I want us to do a slim men's link bracelet: bright metal, with a row of black panels along the front. The shops we sell watches through keep asking for one, and they only want to stock a single length. It has to suit wrists from 160 to 190 mm round, worn 10 to 30 mm loose, so a jeweller must be able to shorten it at the counter with hand tools. Plan on 20,000 a year.

It goes under a shirt cuff, so no more than 8.5 mm wide and 4.5 mm thick anywhere, clasp included, and under 30 g. It should lie close round the wrist and fold double in its box without forcing anything. If it snags, it has to take a 50 N pull without opening or stretching. The wearer opens it with a fingernail, at 5 to 15 N: any less and it comes undone, any more and people break nails. It's worn every day, through sweat and hand washing, and it has to pass the EU nickel release limit for skin contact.

Works cost needs to stay under 30 euros. Remember we're a small metal-parts shop: we can't make anything non-metallic ourselves, and the tooling money won't stretch to two tools where one would do.

---

**What the wrist and the cuff ask for**

The loads are small but the room is smaller. The governing case is 50 N along the band, through every joint and the closed clasp. The clasp must also survive being snapped shut every day. At the full 8.5 x 4.5 mm, a solid steel strap 210 mm long would weigh 8.5 x 4.5 x 210 x 0.008 = 64 g, so the 30 g limit calls for a thinner, open band.

**1. Two kinds of link, so that few panels still follow a wrist**

One kind of link, with a tongue at one end and a fork at the other, would need the fewest moulds. At a 16 mm pitch its flat back would stand off a 160 mm wrist (radius 25.5 mm) by 16² / (8 x 25.5) = 1.25 mm at its ends. Halving the pitch cures that but doubles the panels to fill and polish.

I alternate 12 panelled main links, 11.2 mm between pins, with 11 short H-shaped connectors, 4.8 mm between pins. The pitch stays at 16 mm, and the longest stand-off of a main link falls to 0.6 mm. With two end links of 9.5 mm and 4.6 mm across the clasp, the closed length along the pins is 19 + 134.4 + 52.8 + 4.6 = 210.8 mm.

**2. Joints that carry the pull and fold flat**

- Each main link has a 3.7 mm tongue at both ends, in a 4.0 mm fork. The total side play is 0.3 mm.
- A 1.0 mm pin is fast in the fork and free in the tongue's 1.1 mm bore. Its 1.1 mm knurl grips one arm only.
- Tongues and arms are round about the pin at 1.1 mm radius. The link's shoulder starts 1.3 mm from the pin, so a joint turns about 100° toward the wrist.
- Two joints at 90° fold the band over one connector, with 4.8 - 2 x 1.1 = 2.6 mm between the backs.

On simple supports at the fork faces, 50 N spread over a tongue bends the pin by 25 x (2.0 - 0.925) = 27 N·mm, or 27 / 0.098 = 275 MPa. Annealed wire would start to yield, so the pins are cold-drawn 316 stainless wire.

**3. Shortening at the counter**

Screws in every joint would need threads in arms 1.65 mm wide, at more cost. Four joints get bought split spring pins instead, two near each end. Pushing out a pair with a hand pin punch frees one main link with its connector, 16 mm, and this can be done once at each end. The closed lengths are 210.8, 194.8 and 178.8 mm, and the steps are shorter than the 20 mm of looseness allowed.

**4. The black panels**

Ground ceramic or glass plates would be harder. But they would mean 240,000 bought, curved pieces a year, each fitted to a pocket that varies with sintering. I pour black two-part epoxy into a blind pocket and polish it level with its rim. It needs no mould and fills each pocket exactly. The pocket is 7.2 x 5.5 mm, and about 0.8 mm deep at its ends. The price is a panel that scratches more easily.

**5. A clasp that fits in the band's own thickness**

A magnet at 1 T pulls about 0.4 N/mm². Face to face in the whole 8.5 x 4.5 mm section it holds 15 N, not 50. A folding clasp hidden under the links has 4.5 - 3.3 = 1.2 mm of room, while an eye round a 1 mm pin is thicker than that.

So the clasp lies in line with the band. A strip base pivots in one end link, and a lid is hinged at its far end. The lid goes through a window in the other end link and folds back over a catch bar. The bar slides down a 35° ramp under the lid and seats against the base's hinge eye, level with both hinge axes. The pull therefore runs through the base, and the lid only keeps the bar in place.

- **Base:** 0.6 mm quarter-hard 316 strip. The pull passes 0.9 mm above the strip's middle. At the 2.4 mm neck that gives 45 / 0.144 + 50 / 1.44 = 347 MPa, against a yield of 515 MPa.
- **Catch bar:** 1.0 mm wire across a 4.0 mm fork, loaded over 2.4 mm: 25 x (2.0 - 0.6) / 0.098 = 357 MPa. It too must be cold-drawn.
- **Lid:** aged 17-4 PH stainless, because it is its own spring. Its bead has to ride over the base's pivot eye by 0.22 mm, or 0.17 mm with the hinge play taken up. I estimate 750 MPa in the 0.4 mm spring, which sintered 316 would not survive.
- **Lip:** it overhangs the hook by 0.85 mm and sits 0.6 mm higher than the end link's rails on either side, for a fingernail.

**6. One end link for both ends**

The long fork that takes the clasp's pivot at one end takes the catch bar at the other. One mould serves both.

**How each piece is made**

At two minutes each and 40 euros a machine hour, milling the 25 links, connectors and end links of one bracelet would cost 33 euros, more than the whole limit. They are moulded from 316L powder and sintered instead.

- **Main links, connectors, end links:** flat backs to stand on in the furnace; holes drilled in a jig, because the press fits and running fits need it. Main links are gated in the back, where linishing removes the mark.
- **Lid:** moulded on its side, so one die holds both hook and hinge holes; a slide forms the pocket between its cheeks. The bead is held within a 0.08 mm zone after hardening.
- **Base:** progressive die, both eyes curled and coined at one station. The pivot eye is held within a 0.1 mm zone from the hinge eye.
- **Pins, bar and rivet:** headed or upset from wire.
- **Bought:** epoxy resin, and split pins 1.0 x 7 mm.

**Order of assembly**

1. Fill and cure the panels, polish them with the fronts, brush the backs, passivate.
2. Press the catch bar into its end link.
3. Add links and connectors in turn, pressing in each pin; split pins go in the four sizing joints.
4. Fit the base between the lid's cheeks and rivet the hinge pin.
5. Pin the clasp into the other end link.
6. Flex every joint, grease the clasp, measure the opening force, adjust it to 5 to 11 N where needed, and pull-test.

**Check against the brief**

- **Wrists 160 to 190 mm, 10 to 30 mm loose:** met. Round the wrist, the backs measure 2π x 1.1 = 6.9 mm less than the line of the pins. The longest band then leaves 13.9 mm at 190 mm, and the shortest 11.9 mm at 160 mm.
- **Width 8.5 mm:** met, 7.6 mm over the catch bar's head.
- **Thickness 4.5 mm:** met, 3.3 mm at the panels and 3.9 mm over the clasp's lip.
- **Under 30 g:** met, about 25 g.
- **Lies close, folds double:** met, as worked above.
- **50 N pull:** to be tested. The split pins are the doubt: if their legs bend separately across their flats, they see about 720 MPa, so they must be spring-hard. A point in the radius of the base's neck may also pass yield. Its peak stress must be worked out before release, and the 0.25 mm radius enlarged if that tops 515 MPa.
- **Opening at 5 to 15 N:** missed in part. I estimate 8.5 N nominal, but 4 to 12 N over the tolerances, so about 2 in 100 need adjusting. A degreased clasp may reach 16 N. So every greased clasp that measures under 5 N or over 11 N must be adjusted, which will be more than those 2 in 100; degreased, 11 N becomes 11 x 16 / 12 = 14.7 N. That is close to 15 N and rests on my estimate of the friction, so clasps set to 11 N must be measured degreased before release.
- **Sweat and washing:** to be tested. The 17-4 PH lid resists corrosion less well than 316; if it rusts, it needs another spring alloy.
- **Snapped shut every day:** not shown. The 750 MPa returns at each closing and opening, so it must be set against the fatigue strength of sintered, aged 17-4 PH. If it is too high, the bead must overlap the eye by less, and the spring must be thicker to keep the opening force.
- **Nickel release:** to be tested on finished bracelets.
- **30 euros:** not costed. Powder moulding, the shared end link and the poured panels serve it. Quotes for the pieces and times for drilling, filling and assembly must be added up before any mould is ordered.
- **Nothing non-metallic made in your shop:** open. The resin is bought, but filling and curing it makes the panels. That step must go to an outside enameller, unless you confirm that your shop can do it.

Three more trade-offs remain. The metal round the tongue bores is only 0.55 mm. Drill and wire tolerances may open the joint play from 0.1 to about 0.18 mm. The lid's end is 3.75 mm high and the window 3.7 mm long, so the wearer has to tilt the lid to thread it.

design.py (build123d, millimetres) builds the pieces and their assembly, and ends with product, the parts list, where each made piece names the folder of its shop programs. Its other words: bodies: what moves as one, the first standing still; joins: how the copies of a body hold; joints: a tree, each at 0 in the pose drawn; holds_by: the pair that keeps a setting, or hand, or load; flexible: thin and springy; stops: copies that meet at the end of a range; order: each copy with the way it comes from, and how far; show: about six seconds of the product at work; stands: false if it is held, hung or bolted down; set: formed after fitting; limp: a chain's hinge; bends: pressed aside as the other moves; yearly: how many are made in a year; spec: the ratings, loads, sizes and flows of such a product; tolerances: datums, sizes and fits that matter, by piece.

FILE: design.py
"""Link bracelet of 316L with black inlays and a fold-over clasp.
Links and clasp have the band along y, their front toward +z, and their pins in z = 0."""
from build123d import *


# Band
LINKS = 12
WIDTH = 7.3
EYE_R = 1.1  # tongues and arms are round about their pins
EDGE_R = 0.3
EDGE_BREAK = 0.2  # a chamfer on tongues and forks, which tumbling rounds
TONGUE_W = 3.7
FORK_W = TONGUE_W + 0.3
FORK_FLOOR = EYE_R + 0.3  # from the pin
FORK_R = 0.4
PIN_D = 1.0
TONGUE_BORE = 1.1

# Main link and inlay
LINK_SPAN = 11.2  # pin to pin
BODY_L, BODY_RISE, SHOULDER_R = 8.6, 0.35, 0.6
SHOULDER_TOP = 1.0  # height
CROWN = 2.2  # height
DOME_ALONG_R, DOME_ACROSS_R = 11, 25
BEZEL = dict(width=7.1, length=9.2, corner=(3.2, 3.7), radius=1.8)
BEZEL_R = 0.5
INLAY = dict(width=5.5, length=7.2, corner=(2.5, 3.2), radius=0.5)
POCKET_FLOOR = 0.8

# Connector and end link
CONNECTOR_SPAN = 4.8
RIDGE_R, RIDGE_TOP, RIDGE_BLEND = 1.1, 1.75, 2.5  # the arms sweep up into the ridge
END_SPAN = 9.5
END_TIP = 1.4  # beyond the outer pin
WINDOW_FLOOR = 5.3  # from the inner pin
PAD_START, PAD_R, PAD_SAG, GROOVE_R = 3.3, 1.0, 0.15, 0.2

# Pins
PIN_L, PIN_LEAD = 7.0, 0.15
KNURL_D, KNURL_L = 1.1, 1.3  # the knurl stays within one arm
BAR_HEAD_D, BAR_HEAD_H, BAR_HEAD_R = 1.4, 0.3, 0.2
SPLIT_GAP, SPLIT_FOLD = 0.1, 0.7  # between the split pin's legs, and the fold that joins them
SPLIT_BOW, SPLIT_CREST = 0.04, 0.9  # each leg bows out within one arm, most at this distance from its tip
SIZING = [0, 2, 2 * LINKS - 3, 2 * LINKS - 1]  # joints with split pins, so that a pitch comes out at either end
RIVET_D, RIVET_TAIL_D = 1.1, 0.8  # the hinge pin is a shoulder rivet
RIVET_HEAD_D, RIVET_SINK, RIVET_RISE = 1.4, 0.2, 0.1  # its raised countersunk heads

# Clasp base, of quarter-hard strip; the clasp's sizes are taken from the pivot pin
CLASP_W = 3.5
CLASP_SPAN = 6.3  # pivot to hinge
BASE_T = 0.6
CURL_R, CURL_ANGLE = 0.6, 295  # inside of both eyes
EYE_ZONE = 0.1  # tolerance zone of the pivot eye's outside from the hinge eye's bore; it sets the snap
KNUCKLE_W, KNUCKLE_L, KNUCKLE_R = 2.4, 1.7, 0.25  # the hinge eye lies between the lid's cheeks

# Clasp lid. It springs between its hook and its ramp; corners of its side view are (along the band, height, radius)
SPRING_T = 0.4
CHEEK_T, CHEEK_R = 0.5, 1.1  # at each side of the hinge eye
LID_TIP_R = 0.2  # tumbling rounds the edges of the flanks
LIP_END, TAIL_END = -2.6, CLASP_SPAN + CHEEK_R
LID_FRONT = [(TAIL_END, 1.6, LID_TIP_R), (4.1, 2.8, 4), (0.1, 1.5, 1.4), (LIP_END, 2.8, LID_TIP_R)]  # tail, hump, dip, lip
LIP_UNDER, LIP_ROOT = 2.15, 2.0  # a fingernail passes between the lip and the end link
HOOK_ROOT, HOOK_ROOT_R = 1.75, 0.4
HOOK_ANGLE, HOOK_PRELOAD = 26, 0.1  # the hook's bead lies so far under the pivot eye, and is drawn so far into it
BEAD = Vector(HOOK_PRELOAD - CURL_R - BASE_T - SPRING_T, 0).rotate(Axis.Z, HOOK_ANGLE)
BEAD_ZONE = 0.08  # its tolerance zone from the hinge hole, after hardening
LID_BACK = [(0.1, 1.06, 1.8),  # it rests on the pivot eye
            (2.6, 1.9, 1.2),  # the catch bar slides from here down a ramp
            (4.6, 0.5, 1),  # to a seat level with the hinge, where its pull cannot lift the lid
            (CLASP_SPAN - CHEEK_R, 0.5, LID_TIP_R)]
POCKET_ROOF = [(TAIL_END, 1.1, 0), (3.4, 2.45, 0.7)]  # between the cheeks

SLOPES = [0] * 11 + [29, 124, 176, 226, 203, 181, 177, 214, 186, 181, 180, 180, 180, 179.5]
HEADINGS = [21.6, 19.8, 18, 16.2, 14.6, 13, 11.2, 9.4, 7.6, 5.8, 4, 2.2, 1, -0.5, -2, -3.2, -4.2] + [-4.9] * 8
CROSSWISE = Rot(Y=90)  # lays a pin across the band


def barrel(width, length, corner, radius):
    """An outline of four arcs with rounded corners."""
    x, y = corner
    with BuildSketch() as outline:
        with BuildLine():
            for s in (1, -1):
                ThreePointArc((s * x, -y), (s * width / 2, 0), (s * x, y))
                ThreePointArc((-x, s * y), (0, s * length / 2), (x, s * y))
        make_face()
        fillet(outline.vertices(), radius)
    return outline.sketch


def domed(outline, floor):
    """An outline raised from a flat floor to the dome that bezel and inlay share."""
    with BuildPart() as pad:
        with BuildSketch(Plane.XY.offset(floor)):
            add(barrel(**outline))
        extrude(amount=CROWN)
        with Locations((0, 0, CROWN - DOME_ACROSS_R)):
            Torus(DOME_ACROSS_R - DOME_ALONG_R, DOME_ALONG_R, rotation=(90, 0, 0), mode=Mode.INTERSECT)
    return pad.part


def arched(start, end, start_top, end_top, rise, radius):
    """A side view with a flat back, an arched front and rounded corners."""
    with BuildSketch() as side:
        with BuildLine():
            Polyline((start, start_top), (start, -EYE_R), (end, -EYE_R), (end, end_top))
            SagittaArc((start, start_top), (end, end_top), rise)
        make_face()
        fillet(side.vertices(), radius)
    return side.sketch


def ridged(pad=None):
    """The connector's side view: round ends, and a ridge across the front. The end link adds a pad."""
    with BuildSketch() as side:
        with Locations((CONNECTOR_SPAN / 2, 0)):
            SlotCenterToCenter(CONNECTOR_SPAN, 2 * EYE_R)
        with Locations((CONNECTOR_SPAN / 2, RIDGE_TOP - RIDGE_R)):
            Circle(RIDGE_R)
        if pad:
            add(pad)
        for foot, radius in ((-RIDGE_R, RIDGE_BLEND), (RIDGE_R, GROOVE_R if pad else RIDGE_BLEND)):
            fillet(side.vertices().sort_by_distance((CONNECTOR_SPAN / 2 + foot, EYE_R))[0], radius)
    return side.sketch


def across(side):
    """A side view drawn across the band, with the edges of both flanks rounded."""
    with BuildPart() as piece:
        with BuildSketch(Plane.YZ):
            add(side)
        extrude(amount=WIDTH / 2, both=True)
        fillet(piece.faces().filter_by(Axis.X).edges(), EDGE_R)
    return piece.part


def forked(side, span, floor, drilled):
    """An H: a fork at each end of a side view, and a pin hole through each fork."""
    with BuildPart() as piece:
        add(across(side))
        with BuildSketch():
            with Locations((0, FORK_FLOOR - WIDTH / 2), (0, floor + WIDTH / 2)):
                RectangleRounded(FORK_W, WIDTH, FORK_R)
        extrude(amount=CROWN, both=True, mode=Mode.SUBTRACT)
        chamfer(piece.edges(Select.NEW), EDGE_BREAK)
        if drilled:
            with Locations((0, 0), (0, span)):
                Cylinder(PIN_D / 2, 2 * WIDTH, rotation=(0, 90, 0), mode=Mode.SUBTRACT)
    return piece.part


def turned(*corners):
    """A pin along z, from the corners (radius, z) of its half section."""
    with BuildPart() as pin:
        with BuildSketch(Plane.XZ):
            Polygon((0, corners[0][1]), *corners, (0, corners[-1][1]), align=None)
        revolve(axis=Axis.Z)
    return pin.part


def knurled(top):
    """A pin's half section from its tip to the knurl, which ends at top."""
    r, tip, knurl = PIN_D / 2, -PIN_L / 2, top - KNURL_L
    return [(r - PIN_LEAD / 2, tip), (r, tip + PIN_LEAD), (r, knurl - PIN_LEAD), (KNURL_D / 2, knurl), (KNURL_D / 2, top)]


def make_main_link(drilled=True):
    body = arched(-BODY_L / 2, BODY_L / 2, SHOULDER_TOP, SHOULDER_TOP, BODY_RISE, SHOULDER_R)
    with BuildPart() as tongues:
        with BuildSketch(Plane.YZ):
            SlotCenterToCenter(LINK_SPAN, 2 * EYE_R)
        extrude(amount=TONGUE_W / 2, both=True)
        chamfer(tongues.faces().filter_by(Axis.X).edges(), EDGE_BREAK)
    with BuildPart() as bezel:
        add(domed(BEZEL, 0))
        fillet(bezel.faces().sort_by(Axis.Z)[-1].edges(), BEZEL_R)
    with BuildPart() as link:
        add(across(body))
        add(tongues.part)
        add(bezel.part)
        with BuildSketch(Plane.XY.offset(POCKET_FLOOR)):
            add(barrel(**INLAY))
        extrude(amount=CROWN, mode=Mode.SUBTRACT)
        if drilled:
            with Locations((0, -LINK_SPAN / 2), (0, LINK_SPAN / 2)):
                Cylinder(TONGUE_BORE / 2, WIDTH, rotation=(0, 90, 0), mode=Mode.SUBTRACT)
    return link.part


def make_inlay():
    return domed(INLAY, POCKET_FLOOR)


def make_connector(drilled=True):
    return forked(ridged(), CONNECTOR_SPAN, CONNECTOR_SPAN - FORK_FLOOR, drilled)


def make_end_link(drilled=True):
    pad = arched(PAD_START, END_SPAN + END_TIP, RIDGE_TOP, SHOULDER_TOP, PAD_SAG, PAD_R)
    return forked(ridged(pad), END_SPAN, WINDOW_FLOOR, drilled)


def make_clasp_base():
    """A strip with an eye at each end; its origin is the pivot pin."""
    with BuildPart() as base:
        with BuildSketch(Plane.XY.offset(-CURL_R - BASE_T)) as plan:
            Rectangle(CLASP_W, CLASP_SPAN - KNUCKLE_L, align=(Align.CENTER, Align.MIN))
            Rectangle(KNUCKLE_W, CLASP_SPAN, align=(Align.CENTER, Align.MIN))
            fillet(plan.vertices().group_by(Axis.Y)[1], KNUCKLE_R)
        extrude(amount=BASE_T)
        ends = base.faces().sort_by(Axis.Y)
        revolve(ends[0], Axis((0, 0, 0), (-1, 0, 0)), CURL_ANGLE)
        revolve(ends[-1], Axis((0, CLASP_SPAN, 0), (1, 0, 0)), CURL_ANGLE)
    return base.part


def rounded(*corners):
    """An outline from its corners, each with its radius."""
    with BuildSketch() as outline:
        Polygon(*[corner[:2] for corner in corners], align=None)
        for *place, radius in corners:
            if radius:
                fillet(outline.vertices().sort_by_distance(place)[0], radius)
    return outline.sketch


def lid_pocket(depth=2 * CHEEK_R):
    """The room between the lid's cheeks, down to a depth under the hinge."""
    with BuildPart() as pocket:
        with BuildSketch(Plane.YZ):
            add(rounded(*POCKET_ROOF, *[(y, -depth, 0) for y, *_ in POCKET_ROOF[::-1]]))
        extrude(amount=CLASP_W / 2 - CHEEK_T, both=True)
    return pocket.part


def make_clasp_lid():
    """Its origin is the pivot pin, as it lies when shut."""
    lip = [(LIP_END, LIP_UNDER, LID_TIP_R), (BEAD.X - SPRING_T, LIP_ROOT, LID_TIP_R)]
    flank = BEAD + Vector(SPRING_T, 0).rotate(Axis.Z, 45)  # where the leg runs into the bead
    leg = [(BEAD.X - SPRING_T, BEAD.Y, 0), (flank.X, flank.Y, 0), (BEAD.X, flank.Y + flank.X - BEAD.X, LID_TIP_R), (BEAD.X, HOOK_ROOT, HOOK_ROOT_R)]
    with BuildPart() as lid:
        with BuildSketch(Plane.YZ):
            add(rounded(*LID_FRONT, *lip, *leg, *LID_BACK, (CLASP_SPAN - CHEEK_R, 0, 0), (TAIL_END, 0, 0)))
            with Locations((CLASP_SPAN, 0)):
                Circle(CHEEK_R)
            with Locations(BEAD):
                Circle(SPRING_T)
        extrude(amount=CLASP_W / 2, both=True)
        add(lid_pocket(), mode=Mode.SUBTRACT)
        add(Pos(Y=CLASP_SPAN) * CROSSWISE * make_hinge_pin(), mode=Mode.SUBTRACT)
    return lid.part


def make_link_pin():
    return turned(*knurled(PIN_L / 2))


def make_catch_bar():
    with BuildPart() as pin:
        add(turned(*knurled(WIDTH / 2), (BAR_HEAD_D / 2, WIDTH / 2), (BAR_HEAD_D / 2, WIDTH / 2 + BAR_HEAD_H)))
        fillet(pin.edges().sort_by(Axis.Z)[-1], BAR_HEAD_R)
    return pin.part


def rivet_head(d, way):
    """The corners of a raised countersunk head on a shank of d, in order along z."""
    r, flank = RIVET_HEAD_D / 2, CLASP_W / 2
    return [(d / 2, way * (flank - RIVET_SINK)), (r, way * flank), (r - RIVET_RISE, way * (flank + RIVET_RISE))][::way]


def make_hinge_pin(tail=None):
    """Its shoulder bears on the far cheek while the tail is riveted, so the cheeks stay apart."""
    shoulder = CHEEK_T - CLASP_W / 2
    return turned(*(tail or rivet_head(RIVET_TAIL_D, -1)), (RIVET_TAIL_D / 2, shoulder), (RIVET_D / 2, shoulder), *rivet_head(RIVET_D, 1))


def make_split_pin():
    """The watch trade's doubled half-round wire: two long legs run from the fold, bow apart, and close in to bear on each other's tips."""
    r, end = PIN_D / 2, PIN_L / 2
    with BuildPart() as pin:
        for z, bow in ((SPLIT_FOLD - end, 0), (FORK_W / 2, 0), (end - SPLIT_CREST, SPLIT_BOW), (end, -SPLIT_BOW)):
            with BuildSketch(Plane.XY.offset(z).shift_origin((bow, 0, z))):
                Circle(r)
                split(bisect_by=Plane.YZ.offset(SPLIT_GAP / 2))
        loft(ruled=True)
        mirror(about=Plane.YZ)
        add(turned((r - PIN_LEAD, -end), (r, PIN_LEAD - end), (r, SPLIT_FOLD - end)))
    return pin.part


# The chain from the catch to the clasp: end link, main link, connector, ..., main link, end link.
# Joint k lies between its pieces k and k + 1, and the pin is fast in the even one.
SPANS = [END_SPAN, *[LINK_SPAN, CONNECTOR_SPAN] * (LINKS - 1), LINK_SPAN, END_SPAN]
JOINTS = range(2 * LINKS)
starts, point = [], Vector(0, 0, CROWN)  # each piece at its first pin
for span, slope, heading in zip(SPANS, SLOPES, HEADINGS):
    starts.append(Pos(point) * Rot(Z=heading) * Rot(X=slope) * Rot(Y=180))
    point = (starts[-1] * Pos(Y=span)).position
link_at = [start * Pos(Y=LINK_SPAN / 2) for start in starts[1::2]]
catch_at = starts[0] * Pos(Y=END_SPAN) * Rot(Z=180)
pin_at = [(starts[k + 1] if k % 2 else starts[k] * Pos(Y=SPANS[k])) * CROSSWISE for k in JOINTS]
base_at = starts[-1] * Pos(Y=END_SPAN)
hinge_at = base_at * Pos(Y=CLASP_SPAN)

if __name__ == "__main__":
    link, inlay, connector, end_link = make_main_link(), make_inlay(), make_connector(), make_end_link()
    link_pin, split_pin = make_link_pin(), make_split_pin()
    assembly = Compound(children=[
        *[at * link for at in link_at],  # Main link
        *[at * inlay for at in link_at],  # Inlay
        *[at * connector for at in starts[2:-1:2]],  # Connector
        catch_at * end_link,  # End link-1
        starts[-1] * end_link,  # End link-2
        *[pin_at[k] * link_pin for k in JOINTS if k not in SIZING],  # Link pin
        *[pin_at[k] * split_pin for k in SIZING],  # Split pin
        catch_at * Pos(Y=END_SPAN) * CROSSWISE * make_catch_bar(),  # Catch bar-1
        base_at * CROSSWISE * link_pin,  # Link pin-21
        base_at * make_clasp_base(),  # Clasp base-1
        base_at * make_clasp_lid(),  # Clasp lid-1
        hinge_at * CROSSWISE * make_hinge_pin(),  # Hinge pin-1
    ])

CHAIN = ["End link-1", *[f"Main link-{k // 2 + 1}" if k % 2 else f"Connector-{k // 2}" for k in JOINTS[1:]], "End link-2"]
PINS = [f"Split pin-{SIZING.index(k) + 1}" if k in SIZING else f"Link pin-{k + 1 - sum(s < k for s in SIZING)}" for k in JOINTS]
BENDS = [b - a for a, b in zip(SLOPES, SLOPES[1:])]
STILL, FOLD = 8, 11
SWING = (-90, 100)  # toward the wrist; the shoulders meet about 5 degrees further each way
PLAY = 1.8  # degrees that a tongue rocks on its pin: 1.5 from the sizes, the rest from a drill that cuts large
ROCK = {2: (3.3, 1.0), 3: (3.2, 0.3), 4: (3.3, 0.5), 5: (3.5, -0.6), 11: (-1.8, -1.7), 12: (-3.0, -1.2)}
WRAP = 13.7  # of each joint, round the wrist
LID_OPEN = 174  # the tail meets the base
PIVOT_SWING = (-125, 150)  # the clasp meets the end link's cross bar
PULL = 50  # newtons


def toward(at, *way):
    """A direction of a placed piece."""
    return (at * Pos(*way)).position - at.position


def put(copy, at, way, travel):
    return {"put": [copy], "from": toward(at, *way), "travel": travel}


def bent(bends):
    """The move that brings joints to these bends."""
    return {f"joint {k}" + ".turn" * (k in ROCK): bend - BENDS[k] for k, bend in bends.items()}


bodies = {f"link {STILL}": []}
for k, copy in enumerate(CHAIN):
    bodies[f"link {k}"] = [copy, f"Inlay-{k // 2 + 1}"] if k % 2 else [copy, *PINS[max(k - 1, 0):k + 1]]
bodies["link 0"].append("Catch bar-1")
bodies[f"link {2 * LINKS}"].append("Link pin-21")

joints, joins, in_line = [], [], {}
order = [{"put": ["End link-1"]}, put("Catch bar-1", catch_at, (1, 0, 0), 9)]
for k in JOINTS:
    on, moves = (k + 1, k) if k < STILL else (k, k + 1)
    joint = {"name": f"joint {k}", "type": "hinge", "on": f"link {on}", "moves": f"link {moves}", "limp": k not in ROCK,
             "at": pin_at[k].position, "axis": toward(pin_at[k], 0, 0, on - moves), "range": [end - BENDS[k] for end in SWING]}
    if k in ROCK:
        drift = HEADINGS[moves] - HEADINGS[on]
        joint |= {"type": "ball", "holds_by": "hand",
                  "range": {"turn": joint["range"], "lean": [drift - PLAY, drift + PLAY], "tilt": [-PLAY, PLAY]}}
        if k >= FOLD:
            joint["after"] = bent({FOLD + 1: 30} if k == FOLD else {FOLD: 30})
        in_line[f"joint {k}.lean"], in_line[f"joint {k}.tilt"] = ROCK[k]
    joints.append(joint)
    joins.append([PINS[k], CHAIN[k + k % 2], "press"])  # a split pin grips by its spring
    copy, at = CHAIN[k + 1], starts[k + 1]
    if k % 2 == 0:
        # Enamel paste is filled proud of the pocket, bonds to it as it cures, and is polished flush with the bezel
        joins.append([f"Inlay-{k // 2 + 1}", copy, "glue"])
        order.append({"group": f"inlaid link {k // 2 + 1}", "steps": [{"put": [copy]}, {"put": [f"Inlay-{k // 2 + 1}"], "in_place": "poured"}]})
        copy = f"@inlaid link {k // 2 + 1}"
    order += [put(copy, at, (0, 1, 1 if k >= FOLD else 0), 4), put(PINS[k], pin_at[k], (0, 0, 1), 9)]

STEEL = {"material": "stainless steel 316", "finish": "polished stainless steel"}  # the links' backs are brushed along the band
product = {
    "name": "Link bracelet with black inlays",
    "yearly": 20000,
    "pieces": {
        "Main link": {"folder": "main_link", **STEEL},
        "Inlay": {"bought": "black two-part epoxy resin (cold enamel), non-sag", "material": "epoxy resin", "finish": "#0d0f18 plastic", "grams": 0.05},
        "Connector": {"folder": "connector", **STEEL},
        "End link": {"folder": "end_link", **STEEL},
        "Link pin": {"folder": "link_pin", **STEEL},
        "Split pin": {"bought": "split spring pin for watch bands, 1.0 x 7", **STEEL},
        "Catch bar": {"folder": "catch_bar", **STEEL},
        "Clasp base": {"folder": "clasp_base", **STEEL},
        "Clasp lid": {"folder": "clasp_lid", "flexible": True, **STEEL, "material": "stainless steel 17-4 PH"},
        "Hinge pin": {"folder": "hinge_pin", "set": True, **STEEL},
    },
    "bodies": {**bodies, "clasp base": ["Clasp base-1"], "clasp lid": ["Clasp lid-1", "Hinge pin-1"]},
    "joins": [*joins, ["Catch bar-1", "End link-1", "press"], ["Link pin-21", "End link-2", "press"], ["Hinge pin-1", "Clasp lid-1", "stake"]],
    "joints": [*joints,
               {"name": "pivot", "type": "hinge", "on": f"link {2 * LINKS}", "moves": "clasp base", "at": base_at.position,
                "axis": toward(base_at, -1, 0, 0), "range": PIVOT_SWING, "limp": True},
               {"name": "lid", "type": "hinge", "on": "clasp base", "moves": "clasp lid", "at": hinge_at.position,
                "axis": toward(hinge_at, -1, 0, 0), "range": [0, LID_OPEN], "holds_by": ["Clasp lid-1", "Clasp base-1"]}],
    "stops": [{"joint": "lid", "at": end, "between": ["Clasp lid-1", "Clasp base-1"]} for end in (0, LID_OPEN)],
    "bends": [["Clasp lid-1", "Clasp base-1"]],
    "order": [*order,
              {"group": "clasp", "steps": [{"put": ["Clasp base-1"]}, put("Clasp lid-1", base_at, (0, 0, 1), 5), put("Hinge pin-1", hinge_at, (1, 0, 0), 5)]},
              put("@clasp", base_at, (0, 0, 1), 5), put("Link pin-21", base_at, (1, 0, 0), 9)],
    "show": [{"move": {**in_line, **bent({**dict.fromkeys(JOINTS, WRAP), 12: -5, 17: 5, 21: 50}), "lid": 150}, "seconds": 2},
             {"move": {**bent({12: WRAP, 17: 10, 21: 44.2}), "pivot": -8.8, "lid": 72}, "seconds": 1},
             {"move": {**bent({17: 8.2, 21: 33.4}), "pivot": 14.2, "lid": 82}, "seconds": 0.7},
             {"move": {**bent({17: 12.3, 21: 18.6}), "pivot": 28.3, "lid": 26}, "seconds": 1},
             {"move": {**bent({17: 12.4, 21: 16.7}), "pivot": 19.9}, "seconds": 0.5},
             {"move": {**bent({17: 13.1, 21: WRAP}), "pivot": 19.8, "lid": 0}, "seconds": 0.8}],
    "tolerances": {"Clasp base": {"datums": [(0, CLASP_SPAN / 2, -CURL_R - BASE_T), (0, CLASP_SPAN, CURL_R)],
                                  "features": [{"at": (0, -CURL_R - BASE_T, 0), "position": EYE_ZONE}]},
                   "Clasp lid": {"datums": [(CLASP_W / 2, CLASP_SPAN, CHEEK_R), (CLASP_W / 2 - CHEEK_T + RIVET_SINK, CLASP_SPAN, RIVET_D / 2)],
                                 "features": [{"at": (0, BEAD.X + SPRING_T, BEAD.Y), "position": BEAD_ZONE}]}},
    "stands": False,  # it is worn
    "spec": {"grams": 25,
             "loads": [{"on": "Catch bar-1", "newtons": PULL, "way": toward(catch_at, 0, 1, 0)},
                       {"on": "Clasp base-1", "newtons": PULL, "way": toward(base_at, 0, 1, 0), "at": hinge_at.position}]},
}
